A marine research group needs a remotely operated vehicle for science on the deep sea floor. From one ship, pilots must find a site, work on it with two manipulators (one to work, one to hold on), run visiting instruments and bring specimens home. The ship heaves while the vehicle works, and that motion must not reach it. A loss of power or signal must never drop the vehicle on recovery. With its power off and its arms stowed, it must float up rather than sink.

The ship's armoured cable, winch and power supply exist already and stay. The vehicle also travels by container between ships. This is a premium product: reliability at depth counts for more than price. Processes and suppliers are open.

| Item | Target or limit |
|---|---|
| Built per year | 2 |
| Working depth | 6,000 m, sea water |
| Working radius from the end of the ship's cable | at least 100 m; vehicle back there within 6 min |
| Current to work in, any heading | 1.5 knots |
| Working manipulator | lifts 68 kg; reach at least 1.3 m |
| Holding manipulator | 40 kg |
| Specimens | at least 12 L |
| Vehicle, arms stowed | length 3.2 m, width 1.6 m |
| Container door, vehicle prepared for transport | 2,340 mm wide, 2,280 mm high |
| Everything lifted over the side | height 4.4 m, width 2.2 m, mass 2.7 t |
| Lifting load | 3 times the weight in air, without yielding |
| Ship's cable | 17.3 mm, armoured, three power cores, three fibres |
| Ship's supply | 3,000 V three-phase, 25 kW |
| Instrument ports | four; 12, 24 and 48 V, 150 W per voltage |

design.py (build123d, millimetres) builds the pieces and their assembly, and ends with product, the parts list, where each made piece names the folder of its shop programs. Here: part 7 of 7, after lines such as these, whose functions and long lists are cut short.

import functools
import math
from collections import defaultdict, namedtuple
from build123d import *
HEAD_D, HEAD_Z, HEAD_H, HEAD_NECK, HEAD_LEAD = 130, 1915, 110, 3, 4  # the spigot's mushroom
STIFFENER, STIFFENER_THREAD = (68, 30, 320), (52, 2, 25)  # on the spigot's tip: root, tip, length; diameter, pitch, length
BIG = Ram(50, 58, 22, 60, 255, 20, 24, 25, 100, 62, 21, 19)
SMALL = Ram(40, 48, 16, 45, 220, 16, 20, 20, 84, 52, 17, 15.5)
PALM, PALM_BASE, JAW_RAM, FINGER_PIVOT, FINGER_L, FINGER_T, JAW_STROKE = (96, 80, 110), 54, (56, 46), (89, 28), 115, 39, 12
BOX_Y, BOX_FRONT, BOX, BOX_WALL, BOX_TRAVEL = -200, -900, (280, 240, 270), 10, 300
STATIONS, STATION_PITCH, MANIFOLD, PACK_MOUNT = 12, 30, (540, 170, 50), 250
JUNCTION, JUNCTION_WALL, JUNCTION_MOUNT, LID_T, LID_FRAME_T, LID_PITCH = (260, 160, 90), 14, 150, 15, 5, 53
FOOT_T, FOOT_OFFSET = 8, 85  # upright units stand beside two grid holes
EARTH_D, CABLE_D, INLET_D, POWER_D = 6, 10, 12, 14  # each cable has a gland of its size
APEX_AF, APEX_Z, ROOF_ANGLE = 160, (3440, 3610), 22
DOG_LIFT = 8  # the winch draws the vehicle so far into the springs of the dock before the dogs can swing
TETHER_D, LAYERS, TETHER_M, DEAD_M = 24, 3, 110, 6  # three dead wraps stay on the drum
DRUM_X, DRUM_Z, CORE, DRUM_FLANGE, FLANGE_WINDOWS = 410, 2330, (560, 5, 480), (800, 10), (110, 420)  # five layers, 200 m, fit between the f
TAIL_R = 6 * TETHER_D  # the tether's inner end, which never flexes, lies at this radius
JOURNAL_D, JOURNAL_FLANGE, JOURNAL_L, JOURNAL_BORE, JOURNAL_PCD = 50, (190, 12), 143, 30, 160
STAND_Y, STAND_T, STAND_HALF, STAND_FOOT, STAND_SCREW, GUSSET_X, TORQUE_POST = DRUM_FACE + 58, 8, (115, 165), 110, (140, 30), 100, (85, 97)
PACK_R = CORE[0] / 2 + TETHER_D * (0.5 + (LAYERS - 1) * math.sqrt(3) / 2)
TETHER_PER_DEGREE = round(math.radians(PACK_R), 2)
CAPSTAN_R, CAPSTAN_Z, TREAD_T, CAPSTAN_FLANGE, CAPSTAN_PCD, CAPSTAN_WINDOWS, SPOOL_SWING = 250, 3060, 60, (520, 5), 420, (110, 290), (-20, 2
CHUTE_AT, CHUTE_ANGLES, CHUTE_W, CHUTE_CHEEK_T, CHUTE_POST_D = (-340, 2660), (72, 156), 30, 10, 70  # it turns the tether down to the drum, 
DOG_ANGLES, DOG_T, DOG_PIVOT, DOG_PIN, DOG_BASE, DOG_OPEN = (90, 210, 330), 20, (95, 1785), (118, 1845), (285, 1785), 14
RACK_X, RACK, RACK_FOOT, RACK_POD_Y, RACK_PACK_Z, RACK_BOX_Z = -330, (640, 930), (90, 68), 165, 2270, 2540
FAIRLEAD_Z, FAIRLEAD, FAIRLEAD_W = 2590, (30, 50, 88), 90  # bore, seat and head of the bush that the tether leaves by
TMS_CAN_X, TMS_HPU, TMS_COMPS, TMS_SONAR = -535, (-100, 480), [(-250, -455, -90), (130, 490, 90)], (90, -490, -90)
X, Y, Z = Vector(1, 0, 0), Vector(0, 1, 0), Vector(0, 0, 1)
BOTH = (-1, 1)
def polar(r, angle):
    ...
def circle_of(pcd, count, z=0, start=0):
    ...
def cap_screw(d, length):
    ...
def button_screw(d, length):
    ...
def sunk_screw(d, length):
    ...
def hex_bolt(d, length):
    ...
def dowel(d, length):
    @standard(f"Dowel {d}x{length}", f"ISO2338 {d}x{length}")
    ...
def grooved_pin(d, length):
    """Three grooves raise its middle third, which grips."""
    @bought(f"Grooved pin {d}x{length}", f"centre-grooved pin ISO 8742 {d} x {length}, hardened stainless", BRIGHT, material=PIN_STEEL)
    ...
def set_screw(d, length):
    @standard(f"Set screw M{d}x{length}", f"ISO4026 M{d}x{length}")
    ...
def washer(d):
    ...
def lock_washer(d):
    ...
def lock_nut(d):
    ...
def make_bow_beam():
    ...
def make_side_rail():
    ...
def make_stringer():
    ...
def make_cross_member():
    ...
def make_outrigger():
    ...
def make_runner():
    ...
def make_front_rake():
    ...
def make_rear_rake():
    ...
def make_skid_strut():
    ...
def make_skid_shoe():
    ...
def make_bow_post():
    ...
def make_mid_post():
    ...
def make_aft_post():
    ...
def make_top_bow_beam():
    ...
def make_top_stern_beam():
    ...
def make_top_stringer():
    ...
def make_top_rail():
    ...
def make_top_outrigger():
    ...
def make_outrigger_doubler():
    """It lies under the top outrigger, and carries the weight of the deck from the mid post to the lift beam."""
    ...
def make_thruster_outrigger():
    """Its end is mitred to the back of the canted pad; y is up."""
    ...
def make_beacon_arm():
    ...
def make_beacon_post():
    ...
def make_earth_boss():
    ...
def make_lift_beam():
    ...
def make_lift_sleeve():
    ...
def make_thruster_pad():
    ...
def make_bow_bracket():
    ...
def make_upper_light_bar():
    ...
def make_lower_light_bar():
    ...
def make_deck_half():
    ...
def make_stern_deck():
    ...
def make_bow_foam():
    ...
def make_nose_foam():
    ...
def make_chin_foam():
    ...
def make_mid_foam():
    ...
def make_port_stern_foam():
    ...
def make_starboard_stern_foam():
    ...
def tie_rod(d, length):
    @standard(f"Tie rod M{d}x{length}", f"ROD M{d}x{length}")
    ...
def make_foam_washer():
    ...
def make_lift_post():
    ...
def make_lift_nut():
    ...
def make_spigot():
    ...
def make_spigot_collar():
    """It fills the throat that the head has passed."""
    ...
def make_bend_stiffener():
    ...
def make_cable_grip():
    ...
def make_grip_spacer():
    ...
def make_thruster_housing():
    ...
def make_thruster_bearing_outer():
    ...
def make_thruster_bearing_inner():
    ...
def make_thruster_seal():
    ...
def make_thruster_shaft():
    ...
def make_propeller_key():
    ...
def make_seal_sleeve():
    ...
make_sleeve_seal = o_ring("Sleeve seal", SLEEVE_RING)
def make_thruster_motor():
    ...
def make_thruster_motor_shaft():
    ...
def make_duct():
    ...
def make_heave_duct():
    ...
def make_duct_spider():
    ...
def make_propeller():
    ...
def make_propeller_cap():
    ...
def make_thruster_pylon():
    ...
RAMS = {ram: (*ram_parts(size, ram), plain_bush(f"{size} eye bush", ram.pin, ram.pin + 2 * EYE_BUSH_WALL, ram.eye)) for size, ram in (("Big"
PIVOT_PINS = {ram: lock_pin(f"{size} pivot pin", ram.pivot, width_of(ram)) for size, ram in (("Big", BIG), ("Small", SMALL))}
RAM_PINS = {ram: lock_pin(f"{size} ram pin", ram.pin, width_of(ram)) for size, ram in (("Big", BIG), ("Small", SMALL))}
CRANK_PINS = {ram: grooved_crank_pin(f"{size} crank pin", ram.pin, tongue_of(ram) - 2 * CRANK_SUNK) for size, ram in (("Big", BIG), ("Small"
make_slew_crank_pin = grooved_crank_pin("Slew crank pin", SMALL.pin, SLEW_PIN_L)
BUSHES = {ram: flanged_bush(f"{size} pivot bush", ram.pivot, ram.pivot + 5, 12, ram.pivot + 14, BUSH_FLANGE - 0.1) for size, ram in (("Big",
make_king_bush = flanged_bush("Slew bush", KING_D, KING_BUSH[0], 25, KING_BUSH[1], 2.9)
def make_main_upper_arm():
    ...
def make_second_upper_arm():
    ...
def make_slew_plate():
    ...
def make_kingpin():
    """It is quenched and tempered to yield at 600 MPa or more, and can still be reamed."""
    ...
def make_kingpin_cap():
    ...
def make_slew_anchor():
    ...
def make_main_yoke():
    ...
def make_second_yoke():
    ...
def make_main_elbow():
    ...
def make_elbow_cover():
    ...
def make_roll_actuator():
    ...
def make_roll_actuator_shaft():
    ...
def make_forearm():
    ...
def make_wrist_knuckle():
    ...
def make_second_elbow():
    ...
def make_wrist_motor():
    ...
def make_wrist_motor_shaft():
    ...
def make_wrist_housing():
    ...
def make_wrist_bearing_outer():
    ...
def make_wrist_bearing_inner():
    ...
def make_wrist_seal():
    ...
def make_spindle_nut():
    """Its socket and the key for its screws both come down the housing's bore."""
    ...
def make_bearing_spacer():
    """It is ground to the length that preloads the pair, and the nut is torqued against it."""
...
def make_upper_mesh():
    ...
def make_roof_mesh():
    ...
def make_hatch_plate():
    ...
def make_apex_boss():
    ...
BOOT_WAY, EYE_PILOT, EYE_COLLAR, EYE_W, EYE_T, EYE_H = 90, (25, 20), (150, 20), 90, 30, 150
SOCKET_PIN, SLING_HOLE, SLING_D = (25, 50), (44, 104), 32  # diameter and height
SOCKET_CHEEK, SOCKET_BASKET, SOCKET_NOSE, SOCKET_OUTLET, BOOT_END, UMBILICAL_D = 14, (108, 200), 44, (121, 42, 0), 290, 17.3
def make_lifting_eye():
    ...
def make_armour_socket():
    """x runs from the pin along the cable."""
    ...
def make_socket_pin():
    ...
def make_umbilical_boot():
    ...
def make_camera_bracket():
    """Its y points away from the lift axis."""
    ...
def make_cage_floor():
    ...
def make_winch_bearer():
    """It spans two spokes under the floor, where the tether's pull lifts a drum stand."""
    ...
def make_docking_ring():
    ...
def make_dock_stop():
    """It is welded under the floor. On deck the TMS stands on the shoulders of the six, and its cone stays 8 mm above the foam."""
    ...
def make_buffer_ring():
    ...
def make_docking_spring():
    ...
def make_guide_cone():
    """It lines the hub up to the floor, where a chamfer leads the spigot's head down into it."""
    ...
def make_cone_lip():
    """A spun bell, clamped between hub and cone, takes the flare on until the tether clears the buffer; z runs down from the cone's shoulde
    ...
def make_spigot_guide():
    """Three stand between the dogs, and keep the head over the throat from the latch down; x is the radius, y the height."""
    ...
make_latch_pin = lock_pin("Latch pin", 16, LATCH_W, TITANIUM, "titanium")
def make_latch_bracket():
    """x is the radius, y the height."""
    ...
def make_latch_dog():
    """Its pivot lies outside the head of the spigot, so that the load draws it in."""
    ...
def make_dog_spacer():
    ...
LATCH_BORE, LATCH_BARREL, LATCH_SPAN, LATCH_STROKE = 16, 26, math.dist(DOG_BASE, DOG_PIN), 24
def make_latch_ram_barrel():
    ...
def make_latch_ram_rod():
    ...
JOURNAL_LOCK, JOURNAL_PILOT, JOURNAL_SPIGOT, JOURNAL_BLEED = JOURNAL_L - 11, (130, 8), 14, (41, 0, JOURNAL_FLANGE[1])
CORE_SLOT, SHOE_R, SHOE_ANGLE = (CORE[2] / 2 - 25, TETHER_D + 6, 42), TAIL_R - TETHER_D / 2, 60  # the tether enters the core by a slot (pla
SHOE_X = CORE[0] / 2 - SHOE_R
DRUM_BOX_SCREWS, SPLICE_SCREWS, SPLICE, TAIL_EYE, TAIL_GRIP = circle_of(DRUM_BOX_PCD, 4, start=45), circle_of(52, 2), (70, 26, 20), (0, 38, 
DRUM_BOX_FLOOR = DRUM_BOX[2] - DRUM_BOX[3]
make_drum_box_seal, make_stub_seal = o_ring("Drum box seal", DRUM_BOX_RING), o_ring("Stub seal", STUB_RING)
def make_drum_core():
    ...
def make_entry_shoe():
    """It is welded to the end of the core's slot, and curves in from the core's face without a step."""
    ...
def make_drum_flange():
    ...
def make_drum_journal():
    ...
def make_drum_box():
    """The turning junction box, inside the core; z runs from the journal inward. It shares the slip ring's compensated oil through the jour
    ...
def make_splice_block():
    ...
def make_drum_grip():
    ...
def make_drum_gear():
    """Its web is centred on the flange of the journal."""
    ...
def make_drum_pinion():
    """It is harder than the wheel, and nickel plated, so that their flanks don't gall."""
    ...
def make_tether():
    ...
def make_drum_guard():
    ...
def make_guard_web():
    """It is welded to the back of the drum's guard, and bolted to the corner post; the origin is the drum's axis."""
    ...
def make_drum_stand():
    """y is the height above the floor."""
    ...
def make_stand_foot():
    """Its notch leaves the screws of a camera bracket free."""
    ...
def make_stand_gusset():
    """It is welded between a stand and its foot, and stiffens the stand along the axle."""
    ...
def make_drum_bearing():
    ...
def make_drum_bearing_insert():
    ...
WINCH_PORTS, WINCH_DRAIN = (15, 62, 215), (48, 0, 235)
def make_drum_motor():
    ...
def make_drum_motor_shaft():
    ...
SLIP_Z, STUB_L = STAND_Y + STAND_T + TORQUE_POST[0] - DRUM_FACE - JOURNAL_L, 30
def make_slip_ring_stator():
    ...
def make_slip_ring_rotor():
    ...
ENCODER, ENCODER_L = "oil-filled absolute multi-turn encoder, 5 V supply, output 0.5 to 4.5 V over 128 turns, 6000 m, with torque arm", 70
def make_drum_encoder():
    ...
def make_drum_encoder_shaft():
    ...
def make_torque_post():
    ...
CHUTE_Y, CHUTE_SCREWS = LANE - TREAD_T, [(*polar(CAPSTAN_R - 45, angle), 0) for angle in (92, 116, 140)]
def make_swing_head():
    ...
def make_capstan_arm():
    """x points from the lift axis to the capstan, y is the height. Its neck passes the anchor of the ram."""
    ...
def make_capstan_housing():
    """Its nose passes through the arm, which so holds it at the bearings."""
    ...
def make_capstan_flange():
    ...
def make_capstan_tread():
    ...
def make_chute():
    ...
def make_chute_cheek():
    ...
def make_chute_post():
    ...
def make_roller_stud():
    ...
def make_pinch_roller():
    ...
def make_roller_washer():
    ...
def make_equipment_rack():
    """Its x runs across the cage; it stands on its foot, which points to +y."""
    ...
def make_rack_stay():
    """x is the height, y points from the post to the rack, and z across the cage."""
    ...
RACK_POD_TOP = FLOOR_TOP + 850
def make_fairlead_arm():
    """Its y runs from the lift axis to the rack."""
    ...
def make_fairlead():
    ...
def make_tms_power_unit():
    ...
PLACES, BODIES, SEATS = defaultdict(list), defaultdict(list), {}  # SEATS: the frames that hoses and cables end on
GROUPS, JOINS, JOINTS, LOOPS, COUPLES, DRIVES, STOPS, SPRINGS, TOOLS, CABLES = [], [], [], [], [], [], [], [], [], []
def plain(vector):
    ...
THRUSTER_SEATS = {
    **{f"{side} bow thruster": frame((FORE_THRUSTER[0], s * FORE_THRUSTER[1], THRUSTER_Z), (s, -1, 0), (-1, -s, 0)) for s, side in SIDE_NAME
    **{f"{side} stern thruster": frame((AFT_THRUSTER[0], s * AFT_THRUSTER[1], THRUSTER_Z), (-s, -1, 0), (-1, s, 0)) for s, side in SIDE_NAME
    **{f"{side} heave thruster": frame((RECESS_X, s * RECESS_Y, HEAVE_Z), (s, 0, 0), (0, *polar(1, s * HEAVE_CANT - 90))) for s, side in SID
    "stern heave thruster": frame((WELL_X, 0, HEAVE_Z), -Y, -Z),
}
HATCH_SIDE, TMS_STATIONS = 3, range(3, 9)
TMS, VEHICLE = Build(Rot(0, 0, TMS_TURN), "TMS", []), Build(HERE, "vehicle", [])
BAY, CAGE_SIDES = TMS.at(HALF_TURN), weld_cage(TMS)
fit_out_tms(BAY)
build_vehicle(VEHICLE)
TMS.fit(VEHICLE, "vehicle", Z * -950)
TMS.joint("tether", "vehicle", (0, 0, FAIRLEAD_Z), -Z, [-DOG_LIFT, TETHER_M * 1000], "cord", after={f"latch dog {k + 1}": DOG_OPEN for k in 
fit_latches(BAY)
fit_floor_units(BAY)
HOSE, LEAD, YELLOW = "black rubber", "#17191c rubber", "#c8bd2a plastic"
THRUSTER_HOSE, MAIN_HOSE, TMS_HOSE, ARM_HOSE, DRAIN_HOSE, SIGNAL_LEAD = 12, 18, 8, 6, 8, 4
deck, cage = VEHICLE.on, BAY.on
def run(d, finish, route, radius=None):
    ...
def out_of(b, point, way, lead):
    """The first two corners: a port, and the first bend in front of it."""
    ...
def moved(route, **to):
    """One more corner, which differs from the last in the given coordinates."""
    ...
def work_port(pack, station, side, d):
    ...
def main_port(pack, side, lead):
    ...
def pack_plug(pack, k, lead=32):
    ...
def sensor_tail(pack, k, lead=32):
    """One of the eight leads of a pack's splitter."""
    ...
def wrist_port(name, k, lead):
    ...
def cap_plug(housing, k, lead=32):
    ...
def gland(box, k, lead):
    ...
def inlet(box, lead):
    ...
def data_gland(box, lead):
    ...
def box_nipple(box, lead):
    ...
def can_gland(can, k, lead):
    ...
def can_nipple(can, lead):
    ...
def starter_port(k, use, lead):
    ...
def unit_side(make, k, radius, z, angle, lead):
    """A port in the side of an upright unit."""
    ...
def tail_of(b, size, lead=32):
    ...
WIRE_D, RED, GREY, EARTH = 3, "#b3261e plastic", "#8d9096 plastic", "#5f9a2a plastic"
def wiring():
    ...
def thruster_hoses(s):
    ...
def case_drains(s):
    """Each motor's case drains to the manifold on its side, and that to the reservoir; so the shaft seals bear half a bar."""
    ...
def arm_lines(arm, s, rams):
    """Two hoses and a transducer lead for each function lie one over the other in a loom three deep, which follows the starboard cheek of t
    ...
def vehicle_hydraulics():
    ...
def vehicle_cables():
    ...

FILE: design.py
# ---------------------------------------------------------------- TMS


def tether():
    """From the drum over the chute, across the cage and round the capstan, down the lift axis and through the grip to the vehicle's junction box."""
    pack, wheel, wrap = (-DRUM_X, DRUM_Z), (CAPSTAN_R, CAPSTAN_Z), PACK_R + 0.87 * TETHER_D
    toward = lambda p: math.degrees(math.atan2(p[1] - CHUTE_AT[1], p[0] - CHUTE_AT[0])) % 360
    rise = toward(pack) - math.degrees(math.acos((CAPSTAN_R - wrap) / math.dist(pack, CHUTE_AT)))
    span = toward(wheel) + math.degrees(math.acos(2 * CAPSTAN_R / math.dist(wheel, CHUTE_AT)))

    def on_arc(centre, r, angle, sense, y=CHUTE_Y):
        x, z = polar(1, angle)
        return ["level wind", TMS.point((centre[0] + r * x, y, centre[1] + r * z)), TMS.way((-sense * z, 0, sense * x))]

    over = [on_arc(pack, wrap, rise, -1)] + [on_arc(CHUTE_AT, CAPSTAN_R, rise + (span - rise) * k / 3, -1) for k in range(4)]
    over += [on_arc(wheel, CAPSTAN_R, 180 - (360 - span) * k / 10, 1, CHUTE_Y * k / 10) for k in range(10, -1, -1)]
    run(TETHER_D, YELLOW, cage((0, 0, FAIRLEAD_Z)) + deck((0, 0, 560), (100, -50, 520)) + inlet("vehicle junction box", 80)[::-1])
    down = CABLES[-1]["through"]
    CABLES[-1]["through"] = over + down[:1] + [["vehicle", [0, 0, HEAD_Z + HEAD_H + STIFFENER[2]], plain(-Z)]] + down[1:]
    # Its inner end leaves the first wrap over the shoe, winds in to the axle, and passes grip and gland to the splice block.
    drum, box, z, leaves = SEATS["winch"][2].at(Rot(180, 0, 0)), SEATS["drum box"], -CORE_SLOT[0], 36
    centre, half = Vector(SHOE_X, 0, z), (SHOE_ANGLE - leaves) / 2
    knee = centre + polar(TAIL_R / math.cos(math.radians(half)), leaves + half)
    spiral = drum.on(centre + polar(TAIL_R, leaves), knee, knee + polar(204, SHOE_ANGLE + 90), (-130, 110, -190), (0, 0, -140))
    run(TETHER_D, YELLOW, spiral + box.on((0, 0, DRUM_BOX_FLOOR - SPLICE[2] - 0.5)), TAIL_R)
    # Its three cores, its screen and its fibres go on through the journal to the slip ring.
    splice, mouth = DRUM_BOX_FLOOR - SPLICE[1] + 0.5, -JOURNAL_PILOT[1] - JOURNAL_L - 0.5
    for finish, (x, y, _) in zip((RED, RED, RED, EARTH), circle_of(16, 4)):
        run(5, finish, box.on((x, y, splice), (x, y, mouth + STUB_L)))
    run(2, GREY, box.on((0, 0, splice), (0, 0, mouth)))

def tms_lines():
    d, pack, box = TMS_HOSE, "TMS valve pack", "TMS junction box"
    pad, slip, _, encoder = SEATS["winch"]
    lane, edge, wide = RACK_X - STAND_T - PORT_Z, RACK[0] / 2 + 22, 420  # wide of the capstan's swing
    for k, side in enumerate(BOTH):
        v = 5 * side
        targets = [  # the edge of the rack that each passes, and its way on
            (-1, cage((-300, -edge - v, 1900), (60, -250 + v, 1900)) + out_of(SEATS["latch dog 3"], (87 + 3 * v, -LATCH_BARREL / 2, 0), -Y, 55)[::-1]),
            (-1, cage((-280, -edge - v, 1920)) + out_of(SEATS["latch dog 2"], (87 + 3 * v, -LATCH_BARREL / 2, 0), -Y, 70)[::-1]),
            (-1, cage((-300, -edge - v, 2220), (180, -edge - v, 2220), (250, -523 + v, 2180)) + out_of(pad, (side * WINCH_PORTS[0], *WINCH_PORTS[1:]), Y, 70 + v)[::-1]),
            (-1, cage((lane + v, -wide, 2720), (lane + v, -wide, 3160), (-100, -wide - v, 3160)) + SEATS["swing head"].on((-150, edge + v, 230)) + wrist_port("capstan", 1 + k, 60 + v)[::-1]),
            (1, cage((lane + v, wide, 2720), (lane + v, wide, 3150), (140 + v, wide, 3150)) + out_of(SEATS["level wind"], (75 + 7 * v, 0, SMALL.barrel / 2), Z, 100)[::-1]),
            (1, cage((-240, edge + v, 1940), (-20, edge + v, 1940)) + out_of(SEATS["latch dog 1"], (87 + 3 * v, -LATCH_BARREL / 2, 0), -Y, 80)[::-1]),
        ]
        for j, (station, (s, way)) in enumerate(zip(TMS_STATIONS, targets)):
            z = RACK_PACK_Z - side * (MANIFOLD[1] / 2 + 47 + 9 * (j if s < 0 else 5 - j))
            run(d, HOSE, work_port(pack, station, side, d)[:1] + cage((lane, STATIONS_X[station], z), (lane, s * (edge + v), z)) + way)
        run(14, HOSE, main_port(pack, side, 150) + cage((TMS_HPU[0] - 87.5, TMS_HPU[1], RACK_PACK_Z - side * GALLERY_Y)))
    tank = lambda z: cage((TMS_HPU[0] + 140, TMS_HPU[1], z), (TMS_HPU[0] + 87.5, TMS_HPU[1], z))
    run(d, HOSE, out_of(pad, WINCH_DRAIN, X, 100) + cage((560, -551, 2240), (-60, -330, 2240), (-60, 300, 2240)) + tank(2150))  # the case drains of drum and capstan
    run(d, HOSE, wrist_port("capstan", 0, 75) + SEATS["swing head"].on((-150, edge + 20, 250)) + cage((-100, -wide - 20, 3140), (-60, -wide, 2540), (-60, 300, 2540), (40, 480, 2480)) + tank(2350))
    d, top = CABLE_D, RACK_BOX_Z + JUNCTION[1] / 2
    run(INLET_D, LEAD, out_of(SEATS["socket"], SOCKET_OUTLET, Y, 75) + TMS.on((*polar(122, 150), APEX_Z[1] - 10), (*polar(122, 150), APEX_Z[0] + 35), (-240, 160, APEX_Z[0] - 5), (-200, 500, 3270), (440, 500, 3100), (440, 400, top + 100)) + inlet(box, 75)[::-1])
    run(d, LEAD, gland(box, 0, 45) + cage((-300, -520, top + 70)) + starter_port(-2, "line", 400)[::-1])
    run(d, LEAD, starter_port(-2, "load", 421) + cage((-60, 300, FLOOR_TOP + 760), (*TMS_HPU, FLOOR_TOP + 740), (*TMS_HPU, FLOOR_TOP + 689.5)))
    run(POWER_D, LEAD, gland(box, 3, 70) + cage((-440, 380, top + 80)) + starter_port(-1, "line", 500)[::-1])
    run(POWER_D, LEAD, starter_port(-1, "load", 200) + cage((-100, 680, DRUM_Z)) + out_of(slip, (0, 0, 196), Z, 70)[::-1])
    run(d, LEAD, data_gland(box, 40) + cage((-400, 380, RACK_BOX_Z + 20), (200, 660, DRUM_Z + 180)) + out_of(slip, (0, 34, 176), Z, 60)[::-1])  # the fibres pass the starter by
    run(d, LEAD, gland(box, 2, 40) + cage((-600, -45, top + 70)) + can_gland("TMS transformer", 0, 60)[::-1])
    housing = lambda k, lead=32: cap_plug("TMS housing", k, lead)
    run(d, LEAD, gland(box, 1, 85) + housing(7, 38)[::-1])
    run(d, LEAD, can_gland("TMS transformer", 1, 60) + cage((-530, 200, top - 70), (-530, 200, top + 110)) + housing(5, 55)[::-1])
    run(d, LEAD, housing(6, 70) + cage((-560, 190, top + 145)) + pack_plug(pack, 2, 32)[::-1])
    run(d, LEAD, housing(9, 95) + cage((-250, 420, RACK_POD_TOP + 175)) + starter_port(-1, "control", 560)[::-1])
    run(d, LEAD, housing(2, 70) + cage((-80, -400, RACK_POD_TOP + 140)) + starter_port(-2, "control", 400)[::-1])
    down = lambda k, x, y: moved(housing(k) + cage((x, y, RACK_POD_TOP + 127)), z=1990)
    run(d, LEAD, down(0, -470, 350) + cage((-485, 310, 1690)) + unit_side(make_altimeter, 0, 38, 50, 180, 60)[::-1])
    run(d, LEAD, down(1, -40, 190) + cage((60, 170, 1940), (320, 150, 1870), (330, 130, 1700), (480, 200, 1700)) + tail_of(SEATS[make_lamp][0], LAMP, 32)[::-1])
    run(d, LEAD, down(4, -70, -90) + cage((-40, -200, 1940), (370, -200, 1850), (370, -170, 1700), (490, -200, 1700)) + tail_of(SEATS[make_pilot_camera][0], PILOT, 32)[::-1])
    run(d, LEAD, housing(3, 50) + cage((-60, -420, RACK_POD_TOP + 100)) + out_of(SEATS[make_responder][0], (FOOT_OFFSET, 0, make_responder.top), Z, 100)[::-1])
    run(SIGNAL_LEAD, LEAD, sensor_tail(pack, 3, 40) + cage((-560, 300, 2420), (-400, wide + 15, 3130), (140, wide + 15, 3130)) + out_of(SEATS["level wind"], (75, 0, SMALL.barrel / 2), Z, 120)[::-1])
    for k, way in enumerate((cage((-560, 300, 2420), (-400, edge + 20, 2100), (-240, edge + 20, 1960), (-20, edge + 20, 1960)), cage((-560, -300, 2420), (-400, -edge - 20, 2100), (-280, -edge - 20, 1940)), cage((-560, -300, 2420), (-400, -edge - 25, 2100), (-300, -edge - 25, 1880), (60, -262, 1880)))):
        run(SIGNAL_LEAD, LEAD, sensor_tail(pack, k, 40) + way + out_of(SEATS[f"latch dog {k + 1}"], (40, -LATCH_BARREL / 2, 0), -Y, 60)[::-1])  # position switch
    run(SIGNAL_LEAD, LEAD, sensor_tail(pack, 4, 60) + cage((-570, -300, 2440), (-400, -edge - 30, 2500), (200, -560, 2480)) + out_of(encoder, (0, 0, ENCODER_L), Z, 60)[::-1])
    run(SIGNAL_LEAD, LEAD, sensor_tail(pack, 5, 70) + cage((-580, -300, 2460), (-400, -wide - 14, 2800), (-360, -wide - 14, 3175), (-100, -wide - 14, 3175)) + SEATS["swing head"].on((-150, edge + 14, 215)) + wrist_port("capstan", 3, 50)[::-1])
    run(d, HOSE, unit_side(make_compensator, -2, 50, 260, -90, 200) + pack_plug(pack, 0, 60)[::-1])
    run(d, HOSE, unit_side(make_compensator, -2, 50, 300, -90, 130) + box_nipple(box, 200)[::-1])
    run(d, HOSE, unit_side(make_compensator, -1, 50, 320, -90, 60) + out_of(slip, (55, 0, 140), X, 60)[::-1])  # and the drum box behind it
    run(d, HOSE, unit_side(make_compensator, -1, 50, 310, 30, 50) + cage((-100, 690, 2150), (-400, 640, 2240), (-580, 200, 2270)) + can_nipple("TMS transformer", 60)[::-1])
    run(d, HOSE, unit_side(make_compensator, -1, 50, 260, 90, 50) + cage((TMS_HPU[0] + 100, TMS_HPU[1] + 100, FLOOR_TOP + 200), (TMS_HPU[0] + 70.4, TMS_HPU[1] + 70.4, FLOOR_TOP + 200)))


def rigging():
    """The crane's sling in the eye, and the ship's armoured cable."""
    eye, bend = TMS.at(Pos(0, 0, APEX_Z[1]) * Rot(0, 0, BOOT_WAY)), 40
    low = SLING_HOLE[1] + (SLING_HOLE[0] - SLING_D) / 2 - 5
    legs = [(0, -17, low + 790), (0, -bend, low + bend), (0, 0, low), (0, bend, low + bend), (0, 17, low + 790)]
    CABLES.append({"d": SLING_D, "finish": YELLOW, "through": [["TMS", eye.point(p), eye.way(way)] for p, way in zip(legs, (-Z, -Z, Y, Z, Z))]})
    run(UMBILICAL_D, "#2b2b2b rubber", out_of(SEATS["socket"], (SOCKET_BASKET[1], 0, 0), X, BOOT_END - SOCKET_BASKET[1] + 50) + TMS.on((-1700, 1000, 2870)))


for pack_side in BOTH:
    thruster_hoses(pack_side)
    case_drains(pack_side)
arm_lines("main", 1, (BIG, BIG))
arm_lines("second", -1, (SMALL, SMALL))
vehicle_hydraulics()
vehicle_cables()
tether()
tms_lines()
wiring()
rigging()


def copies(make):
    return [place * make() for place in PLACES[make]]


def facts_of(make):
    """A piece's entry, with the threads that a bought piece has or that two made pieces are screwed together by."""
    make()
    threads = [{"male": f["male"], "d": f["d"], "pitch": f["pitch"], "from": [0, 0, f["start"]], "to": [0, 0, f["end"]]} for f in make.features if f["kind"] == "thread"]
    if "bought" in make.facts:
        threads += [{"male": False, "d": f["d"], "pitch": f["pitch"], "from": plain(f["at"]), "to": plain(f["at"] + f["along"] * f["depth"])} for f in make.features if f["kind"] == "tap"]
    return {**make.facts, **({"threads": threads} if threads else {})}


if __name__ == "__main__":
    assembly = Compound(
        children=[
            *copies(make_bow_beam),  # Bow beam
            *copies(make_side_rail),  # Side rail
            *copies(make_stringer),  # Stringer
            *copies(make_cross_member),  # Cross member
            *copies(make_outrigger),  # Outrigger
            *copies(make_runner),  # Runner
            *copies(make_front_rake),  # Front rake
            *copies(make_rear_rake),  # Rear rake
            *copies(make_skid_strut),  # Skid strut
            *copies(make_skid_shoe),  # Skid shoe
            *copies(make_bow_post),  # Bow post
            *copies(make_mid_post),  # Mid post
            *copies(make_aft_post),  # Aft post
            *copies(make_top_bow_beam),  # Top bow beam
            *copies(make_top_stern_beam),  # Top stern beam
            *copies(make_top_stringer),  # Top stringer
            *copies(make_top_rail),  # Top rail
            *copies(make_top_outrigger),  # Top outrigger
            *copies(make_outrigger_doubler),  # Outrigger doubler
            *copies(make_thruster_outrigger),  # Thruster outrigger
            *copies(make_beacon_arm),  # Beacon arm
            *copies(make_beacon_post),  # Beacon post
            *copies(make_earth_boss),  # Earth boss
            *copies(make_lift_beam),  # Lift beam
            *copies(make_lift_sleeve),  # Lift sleeve
            *copies(make_thruster_pad),  # Thruster pad
            *copies(make_bow_bracket),  # Bow bracket
            *copies(make_upper_light_bar),  # Upper light bar
            *copies(make_lower_light_bar),  # Lower light bar
            *copies(make_deck_half),  # Deck half
            *copies(make_stern_deck),  # Stern deck
            *copies(make_bow_foam),  # Bow foam
            *copies(make_nose_foam),  # Nose foam
            *copies(make_chin_foam),  # Chin foam
            *copies(make_mid_foam),  # Mid foam
            *copies(make_port_stern_foam),  # Port stern foam
            *copies(make_starboard_stern_foam),  # Starboard stern foam
            *copies(make_foam_washer),  # Foam washer
            *copies(make_lift_post),  # Lift post
            *copies(make_lift_nut),  # Lift nut
            *copies(make_spigot),  # Spigot
            *copies(make_spigot_collar),  # Spigot collar
            *copies(make_bend_stiffener),  # Bend stiffener
            *copies(make_cable_grip),  # Cable grip
            *copies(make_grip_spacer),  # Grip spacer
            *copies(make_thruster_housing),  # Thruster housing
            *copies(make_thruster_bearing_outer),  # Thruster bearing outer
            *copies(make_thruster_bearing_inner),  # Thruster bearing inner
            *copies(make_thruster_seal),  # Thruster seal
            *copies(make_thruster_shaft),  # Thruster shaft
            *copies(make_propeller_key),  # Propeller key
            *copies(make_seal_sleeve),  # Seal sleeve
            *copies(make_sleeve_seal),  # Sleeve seal
            *copies(make_thruster_motor),  # Thruster motor
            *copies(make_thruster_motor_shaft),  # Thruster motor shaft
            *copies(make_duct),  # Duct
            *copies(make_heave_duct),  # Heave duct
            *copies(make_duct_spider),  # Duct spider
            *copies(make_propeller),  # Propeller
            *copies(make_propeller_cap),  # Propeller cap
            *copies(make_thruster_pylon),  # Thruster pylon
            *copies(RAMS[BIG][0]),  # Big ram barrel
            *copies(RAMS[BIG][1]),  # Big ram rod
            *copies(RAMS[BIG][2]),  # Big eye bush
            *copies(RAMS[SMALL][0]),  # Small ram barrel
            *copies(RAMS[SMALL][1]),  # Small ram rod
            *copies(RAMS[SMALL][2]),  # Small eye bush
            *copies(PIVOT_PINS[BIG]),  # Big pivot pin
            *copies(PIVOT_PINS[SMALL]),  # Small pivot pin
            *copies(RAM_PINS[BIG]),  # Big ram pin
            *copies(RAM_PINS[SMALL]),  # Small ram pin
            *copies(CRANK_PINS[BIG]),  # Big crank pin
            *copies(CRANK_PINS[SMALL]),  # Small crank pin
            *copies(make_slew_crank_pin),  # Slew crank pin
            *copies(BUSHES[BIG]),  # Big pivot bush
            *copies(BUSHES[SMALL]),  # Small pivot bush
            *copies(make_king_bush),  # Slew bush
            *copies(make_main_upper_arm),  # Main upper arm
            *copies(make_second_upper_arm),  # Second upper arm
            *copies(make_slew_plate),  # Slew plate
            *copies(make_kingpin),  # Kingpin
            *copies(make_kingpin_cap),  # Kingpin cap
            *copies(make_slew_anchor),  # Slew anchor
            *copies(make_main_yoke),  # Main yoke
            *copies(make_second_yoke),  # Second yoke
            *copies(make_main_elbow),  # Main elbow
            *copies(make_elbow_cover),  # Elbow cover
            *copies(make_roll_actuator),  # Roll actuator
            *copies(make_roll_actuator_shaft),  # Roll actuator shaft
            *copies(make_forearm),  # Forearm
            *copies(make_wrist_knuckle),  # Wrist knuckle
            *copies(make_second_elbow),  # Second elbow
            *copies(make_wrist_motor),  # Wrist motor
            *copies(make_wrist_motor_shaft),  # Wrist motor shaft
            *copies(make_wrist_housing),  # Wrist housing
            *copies(make_wrist_bearing_outer),  # Wrist bearing outer
            *copies(make_wrist_bearing_inner),  # Wrist bearing inner
            *copies(make_wrist_seal),  # Wrist seal
            *copies(make_spindle_nut),  # Spindle nut
            *copies(make_bearing_spacer),  # Bearing spacer
            *copies(make_wrist_spindle),  # Wrist spindle
            *copies(make_spindle_plug),  # Spindle plug
            *copies(make_palm),  # Palm
            *copies(make_jaw_ram_barrel),  # Jaw ram barrel
            *copies(make_jaw_ram_rod),  # Jaw ram rod
            *copies(make_cross_pin),  # Cross pin
            *copies(make_slider_block),  # Slider block
            *copies(make_finger_bush),  # Finger bush
            *copies(make_finger),  # Finger
            *copies(make_claw),  # Claw
            *copies(make_lamp),  # Lamp
            *copies(make_spot_lamp),  # Spot lamp
            *copies(make_pilot_camera),  # Pilot camera
            *copies(make_laser),  # Laser
            *copies(make_hd_camera),  # HD camera
            *copies(make_sonar),  # Sonar
            *copies(make_rotator_case),  # Rotator case
            *copies(make_rotator_output),  # Rotator output
            *copies(make_tilt_bracket),  # Tilt bracket
            *copies(make_camera_cradle),  # Camera cradle
            *copies(make_box_floor),  # Box floor
            *copies(make_box_side),  # Box side
            *copies(make_box_front),  # Box front
            *copies(make_box_back),  # Box back
            *copies(make_box_slide),  # Box slide
            *copies(make_slide_spacer),  # Slide spacer
            *copies(make_hood_half),  # Hood half
            *copies(make_box_ram_barrel),  # Box ram barrel
            *copies(make_box_ram_rod),  # Box ram rod
            *copies(make_motor_seal),  # Motor seal
            *copies(make_pump_seal),  # Pump seal
            *copies(make_motor_bearer),  # Motor bearer
            *copies(make_pump_motor),  # Pump motor
            *copies(make_pump_motor_rotor),  # Pump motor rotor
            *copies(make_bell_housing),  # Bell housing
            *copies(make_coupling),  # Coupling
            *copies(make_pump),  # Pump
            *copies(make_pump_shaft),  # Pump shaft
            *copies(make_reservoir),  # Reservoir
            *copies(make_compensator),  # Compensator
            *copies(make_filter),  # Filter
            *copies(make_ctd),  # CTD
            *copies(make_responder),  # Responder
            *copies(make_dvl),  # Doppler log
            *copies(make_gyro),  # Gyrocompass
            *copies(make_altimeter),  # Altimeter
            *copies(make_starter),  # Starter
            *copies(make_vehicle_responder),  # Vehicle responder
            *copies(make_strobe),  # Strobe
            *copies(make_drain_manifold),  # Drain manifold
            *copies(make_trim_weight),  # Trim weight
            *copies(make_anode),  # Anode
            *copies(make_shut_off_valve),  # Shut-off valve
            *copies(make_fill_panel),  # Fill panel
            *copies(make_quick_coupling),  # Quick coupling
            *copies(make_hose_adapter),  # Hose adapter
            *copies(make_main_adapter),  # Main adapter
            *copies(make_port_plug),  # Port plug
            *copies(make_work_plug),  # Work port plug
            *copies(make_bleed_plug),  # Bleed plug
            *copies(make_vent_plug),  # Vent plug
            *copies(make_connector),  # Connector
            *copies(make_sensor_connector),  # Sensor connector
            *copies(make_fibre_penetrator),  # Fibre penetrator
            *copies(make_oil_nipple),  # Oil nipple
            *copies(make_earth_gland),  # Earth gland
            *copies(make_gland),  # Hose gland
            *copies(make_power_gland),  # Power gland
            *copies(make_science_port),  # Science port
            *copies(make_tether_gland),  # Tether gland
            *copies(make_cable_gland),  # Cable gland
            *copies(make_manifold),  # Manifold
            *copies(make_valve_bank),  # Valve bank
            *copies(make_tms_valve_bank),  # TMS valve bank
            *copies(make_valve_board),  # Valve board
            *copies(make_pack_gasket),  # Pack gasket
            *copies(make_pack_cover),  # Pack cover
            *copies(make_housing_tube),  # Housing tube
            *copies(make_blank_cap),  # Blank cap
            *copies(make_connector_cap),  # Connector cap
            *copies(make_cap_seal),  # Cap seal
            *copies(make_chassis_tray),  # Chassis tray
            *copies(make_chassis_bulkhead),  # Chassis bulkhead
            *copies(make_standoff),  # Standoff
            *copies(make_control_board),  # Control board
            *copies(make_converter),  # Converter
            *copies(make_multiplexer),  # Multiplexer
            *copies(make_saddle),  # Saddle
            *copies(make_saddle_cap),  # Saddle cap
            *copies(make_can_base),  # Can base
            *copies(make_can_tube),  # Can tube
            *copies(make_can_rim),  # Can rim
            *copies(make_can_gasket),  # Can gasket
            *copies(make_can_lid),  # Can lid
            *copies(make_transformer),  # Transformer
            *copies(make_junction_box),  # Junction box
            *copies(make_junction_gasket),  # Junction gasket
            *copies(make_junction_lid),  # Junction lid
            *copies(make_lid_frame),  # Lid frame
            *copies(make_terminal_block),  # Terminal block
            *copies(make_science_hub),  # Science hub
            *copies(make_latch_hub),  # Latch hub
            *copies(make_spoke),  # Spoke
            *copies(make_spoke_doubler),  # Spoke doubler
            *copies(make_lower_post),  # Lower post
            *copies(make_middle_post),  # Middle post
            *copies(make_upper_post),  # Upper post
            *copies(make_rafter),  # Rafter
            *copies(make_fender),  # Fender
            *copies(make_bottom_ring_arc),  # Bottom ring arc
            *copies(make_top_ring_arc),  # Top ring arc
            *copies(make_bottom_cage_rail),  # Bottom cage rail
            *copies(make_middle_cage_rail),  # Middle cage rail
            *copies(make_top_cage_rail),  # Top cage rail
            *copies(make_lower_guard),  # Lower guard
            *copies(make_guard_handle),  # Guard handle
            *copies(make_middle_guard),  # Middle guard
            *copies(make_hatch_guard),  # Hatch guard
            *copies(make_upper_guard),  # Upper guard
            *copies(make_roof_guard),  # Roof guard
            *copies(make_lower_mesh),  # Lower mesh
            *copies(make_middle_mesh),  # Middle mesh
            *copies(make_hatch_mesh),  # Hatch mesh
            *copies(make_upper_mesh),  # Upper mesh
            *copies(make_roof_mesh),  # Roof mesh
            *copies(make_rail_lug),  # Rail lug
            *copies(make_hatch_plate),  # Hatch plate
            *copies(make_apex_boss),  # Apex boss
            *copies(make_lifting_eye),  # Lifting eye
            *copies(make_armour_socket),  # Armour socket
            *copies(make_socket_pin),  # Socket pin
            *copies(make_umbilical_boot),  # Umbilical boot
            *copies(make_camera_bracket),  # Camera bracket
            *copies(make_cage_floor),  # Cage floor
            *copies(make_winch_bearer),  # Winch bearer
            *copies(make_docking_ring),  # Docking ring
            *copies(make_dock_stop),  # Dock stop
            *copies(make_buffer_ring),  # Buffer ring
            *copies(make_docking_spring),  # Docking spring
            *copies(make_guide_cone),  # Guide cone
            *copies(make_cone_lip),  # Cone lip
            *copies(make_spigot_guide),  # Spigot guide
            *copies(make_latch_pin),  # Latch pin
            *copies(make_latch_bracket),  # Latch bracket
            *copies(make_latch_dog),  # Latch dog
            *copies(make_dog_spacer),  # Dog spacer
            *copies(make_latch_ram_barrel),  # Latch ram barrel
            *copies(make_latch_ram_rod),  # Latch ram rod
            *copies(make_drum_core),  # Drum core
            *copies(make_entry_shoe),  # Entry shoe
            *copies(make_drum_flange),  # Drum flange
            *copies(make_drum_journal),  # Drum journal
            *copies(make_drum_box),  # Drum box
            *copies(make_drum_box_seal),  # Drum box seal
            *copies(make_splice_block),  # Splice block
            *copies(make_drum_grip),  # Drum grip
            *copies(make_drum_gear),  # Drum gear
            *copies(make_drum_pinion),  # Drum pinion
            *copies(make_tether),  # Tether
            *copies(make_drum_stand),  # Drum stand
            *copies(make_stand_foot),  # Stand foot
            *copies(make_drum_guard),  # Drum guard
            *copies(make_guard_web),  # Guard web
            *copies(make_stand_gusset),  # Stand gusset
            *copies(make_drum_bearing),  # Drum bearing
            *copies(make_drum_bearing_insert),  # Drum bearing insert
            *copies(make_drum_motor),  # Drum motor
            *copies(make_drum_motor_shaft),  # Drum motor shaft
            *copies(make_slip_ring_stator),  # Slip ring stator
            *copies(make_slip_ring_rotor),  # Slip ring rotor
            *copies(make_stub_seal),  # Stub seal
            *copies(make_drum_encoder),  # Drum encoder
            *copies(make_drum_encoder_shaft),  # Drum encoder shaft
            *copies(make_torque_post),  # Torque post
            *copies(make_swing_head),  # Swing head
            *copies(make_capstan_arm),  # Capstan arm
            *copies(make_capstan_housing),  # Capstan housing
            *copies(make_capstan_flange),  # Capstan flange
            *copies(make_capstan_tread),  # Capstan tread
            *copies(make_chute),  # Chute
            *copies(make_chute_cheek),  # Chute cheek
            *copies(make_chute_post),  # Chute post
            *copies(make_roller_stud),  # Roller stud
            *copies(make_pinch_roller),  # Pinch roller

            *copies(make_roller_washer),  # Roller washer
            *copies(make_equipment_rack),  # Equipment rack
            *copies(make_rack_stay),  # Rack stay
            *copies(make_fairlead_arm),  # Fairlead arm
            *copies(make_fairlead),  # Fairlead
            *copies(make_tms_power_unit),  # TMS power unit
            *copies(button_screw(5, 10)),  # Button screw M5x10
            *copies(button_screw(6, 10)),  # Button screw M6x10
            *copies(button_screw(8, 25)),  # Button screw M8x25
            *copies(cap_screw(3, 6)),  # Cap screw M3x6
            *copies(cap_screw(4, 8)),  # Cap screw M4x8
            *copies(cap_screw(5, 6)),  # Cap screw M5x6
            *copies(cap_screw(5, 8)),  # Cap screw M5x8
            *copies(cap_screw(5, 10)),  # Cap screw M5x10
            *copies(cap_screw(5, 12)),  # Cap screw M5x12
            *copies(sunk_screw(5, 25)),  # Sunk screw M5x25
            *copies(sunk_screw(5, 35)),  # Sunk screw M5x35
            *copies(cap_screw(5, 35)),  # Cap screw M5x35
            *copies(cap_screw(6, 12)),  # Cap screw M6x12
            *copies(cap_screw(6, 16)),  # Cap screw M6x16
            *copies(cap_screw(6, 20)),  # Cap screw M6x20
            *copies(cap_screw(6, 25)),  # Cap screw M6x25
            *copies(cap_screw(6, 30)),  # Cap screw M6x30
            *copies(cap_screw(6, 35)),  # Cap screw M6x35
            *copies(cap_screw(6, 45)),  # Cap screw M6x45
            *copies(cap_screw(6, 70)),  # Cap screw M6x70
            *copies(cap_screw(8, 16)),  # Cap screw M8x16
            *copies(cap_screw(8, 20)),  # Cap screw M8x20
            *copies(cap_screw(8, 30)),  # Cap screw M8x30
            *copies(cap_screw(8, 35)),  # Cap screw M8x35
            *copies(cap_screw(8, 40)),  # Cap screw M8x40
            *copies(cap_screw(8, 45)),  # Cap screw M8x45
            *copies(cap_screw(8, 55)),  # Cap screw M8x55
            *copies(cap_screw(8, 60)),  # Cap screw M8x60
            *copies(cap_screw(8, 65)),  # Cap screw M8x65
            *copies(cap_screw(8, 70)),  # Cap screw M8x70
            *copies(cap_screw(8, 80)),  # Cap screw M8x80
            *copies(cap_screw(8, 120)),  # Cap screw M8x120
            *copies(cap_screw(8, 160)),  # Cap screw M8x160
            *copies(cap_screw(10, 20)),  # Cap screw M10x20
            *copies(cap_screw(10, 25)),  # Cap screw M10x25
            *copies(cap_screw(10, 35)),  # Cap screw M10x35
            *copies(cap_screw(10, 50)),  # Cap screw M10x50
            *copies(cap_screw(10, 55)),  # Cap screw M10x55
            *copies(cap_screw(10, 80)),  # Cap screw M10x80
            *copies(cap_screw(12, 20)),  # Cap screw M12x20
            *copies(cap_screw(12, 25)),  # Cap screw M12x25
            *copies(cap_screw(12, 30)),  # Cap screw M12x30
            *copies(cap_screw(12, 35)),  # Cap screw M12x35
            *copies(cap_screw(12, 40)),  # Cap screw M12x40
            *copies(cap_screw(12, 55)),  # Cap screw M12x55
            *copies(cap_screw(12, 70)),  # Cap screw M12x70
            *copies(cap_screw(16, 40)),  # Cap screw M16x40
            *copies(dowel(12, 24)),  # Dowel 12x24
            *copies(dowel(20, 60)),  # Dowel 20x60
            *copies(grooved_pin(12, 36)),  # Grooved pin 12x36
            *copies(hex_bolt(8, 16)),  # Bolt M8x16
            *copies(hex_bolt(8, 20)),  # Bolt M8x20
            *copies(hex_bolt(10, 20)),  # Bolt M10x20
            *copies(hex_bolt(10, 25)),  # Bolt M10x25
            *copies(hex_bolt(12, 30)),  # Bolt M12x30
            *copies(hex_bolt(12, 35)),  # Bolt M12x35
            *copies(hex_bolt(12, 40)),  # Bolt M12x40
            *copies(hex_bolt(12, 50)),  # Bolt M12x50
            *copies(hex_bolt(14, 45)),  # Bolt M14x45
            *copies(lock_nut(12)),  # Lock nut M12
            *copies(lock_nut(14)),  # Lock nut M14
            *copies(lock_washer(8)),  # Lock washer M8
            *copies(lock_washer(10)),  # Lock washer M10
            *copies(lock_washer(12)),  # Lock washer M12
            *copies(lock_washer(16)),  # Lock washer M16
            *copies(set_screw(5, 10)),  # Set screw M5x10
            *copies(set_screw(6, 8)),  # Set screw M6x8
            *copies(set_screw(8, 8)),  # Set screw M8x8
            *copies(set_screw(8, 12)),  # Set screw M8x12
            *copies(set_screw(8, 20)),  # Set screw M8x20
            *copies(tie_rod(12, 590)),  # Tie rod M12x590
            *copies(tie_rod(12, 640)),  # Tie rod M12x640
            *copies(washer(6)),  # Washer M6
            *copies(washer(8)),  # Washer M8
            *copies(washer(10)),  # Washer M10
            *copies(washer(12)),  # Washer M12
            *copies(washer(14)),  # Washer M14
        ]
    )

    def show(*scenes):
        pose, clock, steps = {}, 0, []
        for seconds, changes in scenes:
            clock += seconds
            pose |= {**{name: round(120 * clock) for name in ("pump shaft", *THRUSTER_SEATS)}, **changes}
            steps.append({"move": dict(pose), "seconds": seconds})
        return steps

    def paid_out(length):
        return {"drum": length / TETHER_PER_DEGREE, "capstan": math.degrees(length / CAPSTAN_R), "level wind": length / 60}

    product = {
        "name": "Lu'ukai 6000 m science ROV with top-hat tether management system",
        "yearly": 2,
        "pieces": {make.name: facts_of(make) for make in PLACES},
        "bodies": dict(BODIES),
        "joins": JOINS,
        "joints": JOINTS,
        "loops": LOOPS,
        "couples": COUPLES,
        "stops": STOPS,
        "springs": SPRINGS,
        "followers": [{"joint": "dock", "between": ["Buffer ring-2", "Mid foam-1"], "toward": -1}],
        "tolerances": {"together": [["Swing head", "Capstan arm"], ["Slew plate", "Slew anchor"], ["Slew plate", "Kingpin"]]},  # each pair's dowel holes are reamed with the two screwed together
        "drives": DRIVES,
        "tools": TOOLS,
        # Supply: the ship sends 3000 V, three phases, at most 4.8 A, and three fibres down the armoured cable; its cores leave the socket for the TMS junction box, and the tether's starter, slip ring, drum box and tether take them on to the vehicle's.
        #   3000 V: pump motor 18.6 kW, 4.6 A, and TMS power unit 3.7 kW, 1 A, each through its own starter; the two transformers, 3 kVA each, straight from the boxes, so that the electronics run with both pumps off.
        #   230 V, 7.5 A from each transformer to the converters: 24 V 40 A for valves (10 A a pack), lamps (3 A each), rotators, cameras and sensors; 48 V and 12 V for the science ports and lasers.
        #   A fibre enters each of the three housings by an optical penetrator. The lead from the stern housing to the bow's brings only 230 V, earth and the bus.
        #   Two leads from the stern housing feed the science box, one with the three rails and one with Ethernet; its hub switches, fuses and serves each port.
        # Drivers: each valve board has 24 low-side switches for the coils of its 12 valves (24 V, 0.8 A) and eight inputs for transducers, which reach it by a splitter.
        #   Starboard pack: main arm and four thrusters; it reads the arm and the reservoir's level. Port pack: second arm, specimen box and three thrusters.
        #   TMS pack: drum, capstan, level wind and the three latch dogs; it reads the drum's encoder, the sensors of capstan and level wind, and the dogs' switches.
        #   From the encoder the controller steps the level wind 24 mm a turn, sets the capstan's speed for the layer, and stops the drum at the dock and at the dead wraps.
        #   Each control board talks RS-485 to its packs and switches four lamps. The rotators and the two spot lamps (1 A each) have their own drivers, on 24 V and the same bus.
        #   Cameras, sonar, gyro, Doppler log, CTD and responders take 24 V from the converters, and talk to the multiplexers.
        # Protection: the ship's supply has breakers and an insulation monitor; transformers, converters and boards have fuses.
        #   Each starter takes 24 V and the bus from the nearest housing, and trips by itself, before the ship's breaker: at 1.2 A for the TMS pump, 4.2 A for the vehicle's, and 4.8 A for the tether.
        #   So a fault in slip ring, tether or vehicle is cut off in the TMS, whose winch can still haul the vehicle in and latch it.
        #   The controller reads the starters' currents, and throttles the thrusters to keep the ship's total within 4.8 A, or 25 kW.
        #   The armour of the ship's cable earths the cage through socket and eye, and the tether's screen the vehicle: each box, can and housing has an earth screw, and a lead bonds the frame.
        # Oil: the pump gives 47 L/min, of which the limit on the ship's current leaves about 37. A thruster takes 9 at full speed, so four run flat out, or all seven at just under three fifths. Pump and motors drain their cases to the reservoirs. The shut-off valve isolates both packs.
        # Brakes: pilot check valves lock the rams of arms, box and level wind, and the drum motor has a spring-applied brake that the oil pressure lifts.
        #   The valves of the latch dogs have no checks and drain in their middles, so that the springs shut the dogs. The dogs carry the vehicle in air, and then their rams can't open them until the winch, in its low speed, has lifted it off them.
        # Stop: the button on the ship's console opens the 3000 V contactor, which stops both pumps; without a signal the boards drop the valves to their middles, and the pumps' starters open.
        "cables": CABLES,
        "order": GROUPS + TMS.steps,
        "show": show(
            (1.3, {"main shoulder": -60, "main elbow": 75, "main wrist bend": 60, "main slew": -20, "main jaw": JAW_STROKE, "second shoulder": -45, "second elbow": 70, "second slew": -15, "camera pan": -30, "camera tilt": 25}),
            (0.9, {"main forearm roll": 70, "main wrist roll": 180, "main jaw": 0, "second wrist roll": 180, "second jaw": -JAW_STROKE, "specimen box": BOX_TRAVEL}),
            (1.0, {"main shoulder": -35, "main elbow": 40, "main wrist bend": 95, "main slew": 50, "main forearm roll": 0, "main jaw": JAW_STROKE, "camera pan": 20}),
            (0.9, {"main shoulder": 0, "main elbow": 10, "main wrist bend": 0, "main slew": 0, "second shoulder": 0, "second elbow": 10, "second slew": 0, "specimen box": 0, **paid_out(1 - DOG_LIFT)}),
            (0.4, {f"latch dog {k + 1}": DOG_OPEN for k in range(len(DOG_ANGLES))}),
            (1.5, {"camera pan": 0, **paid_out(600)}),
        ),
        "balances": True,
        "stands": False,
        "mounted": ["Lifting eye-1"],
        "spec": {"grams": 1360000 + 650000, "volts": 3000, "watts": 25000, "ip": 68},
    }
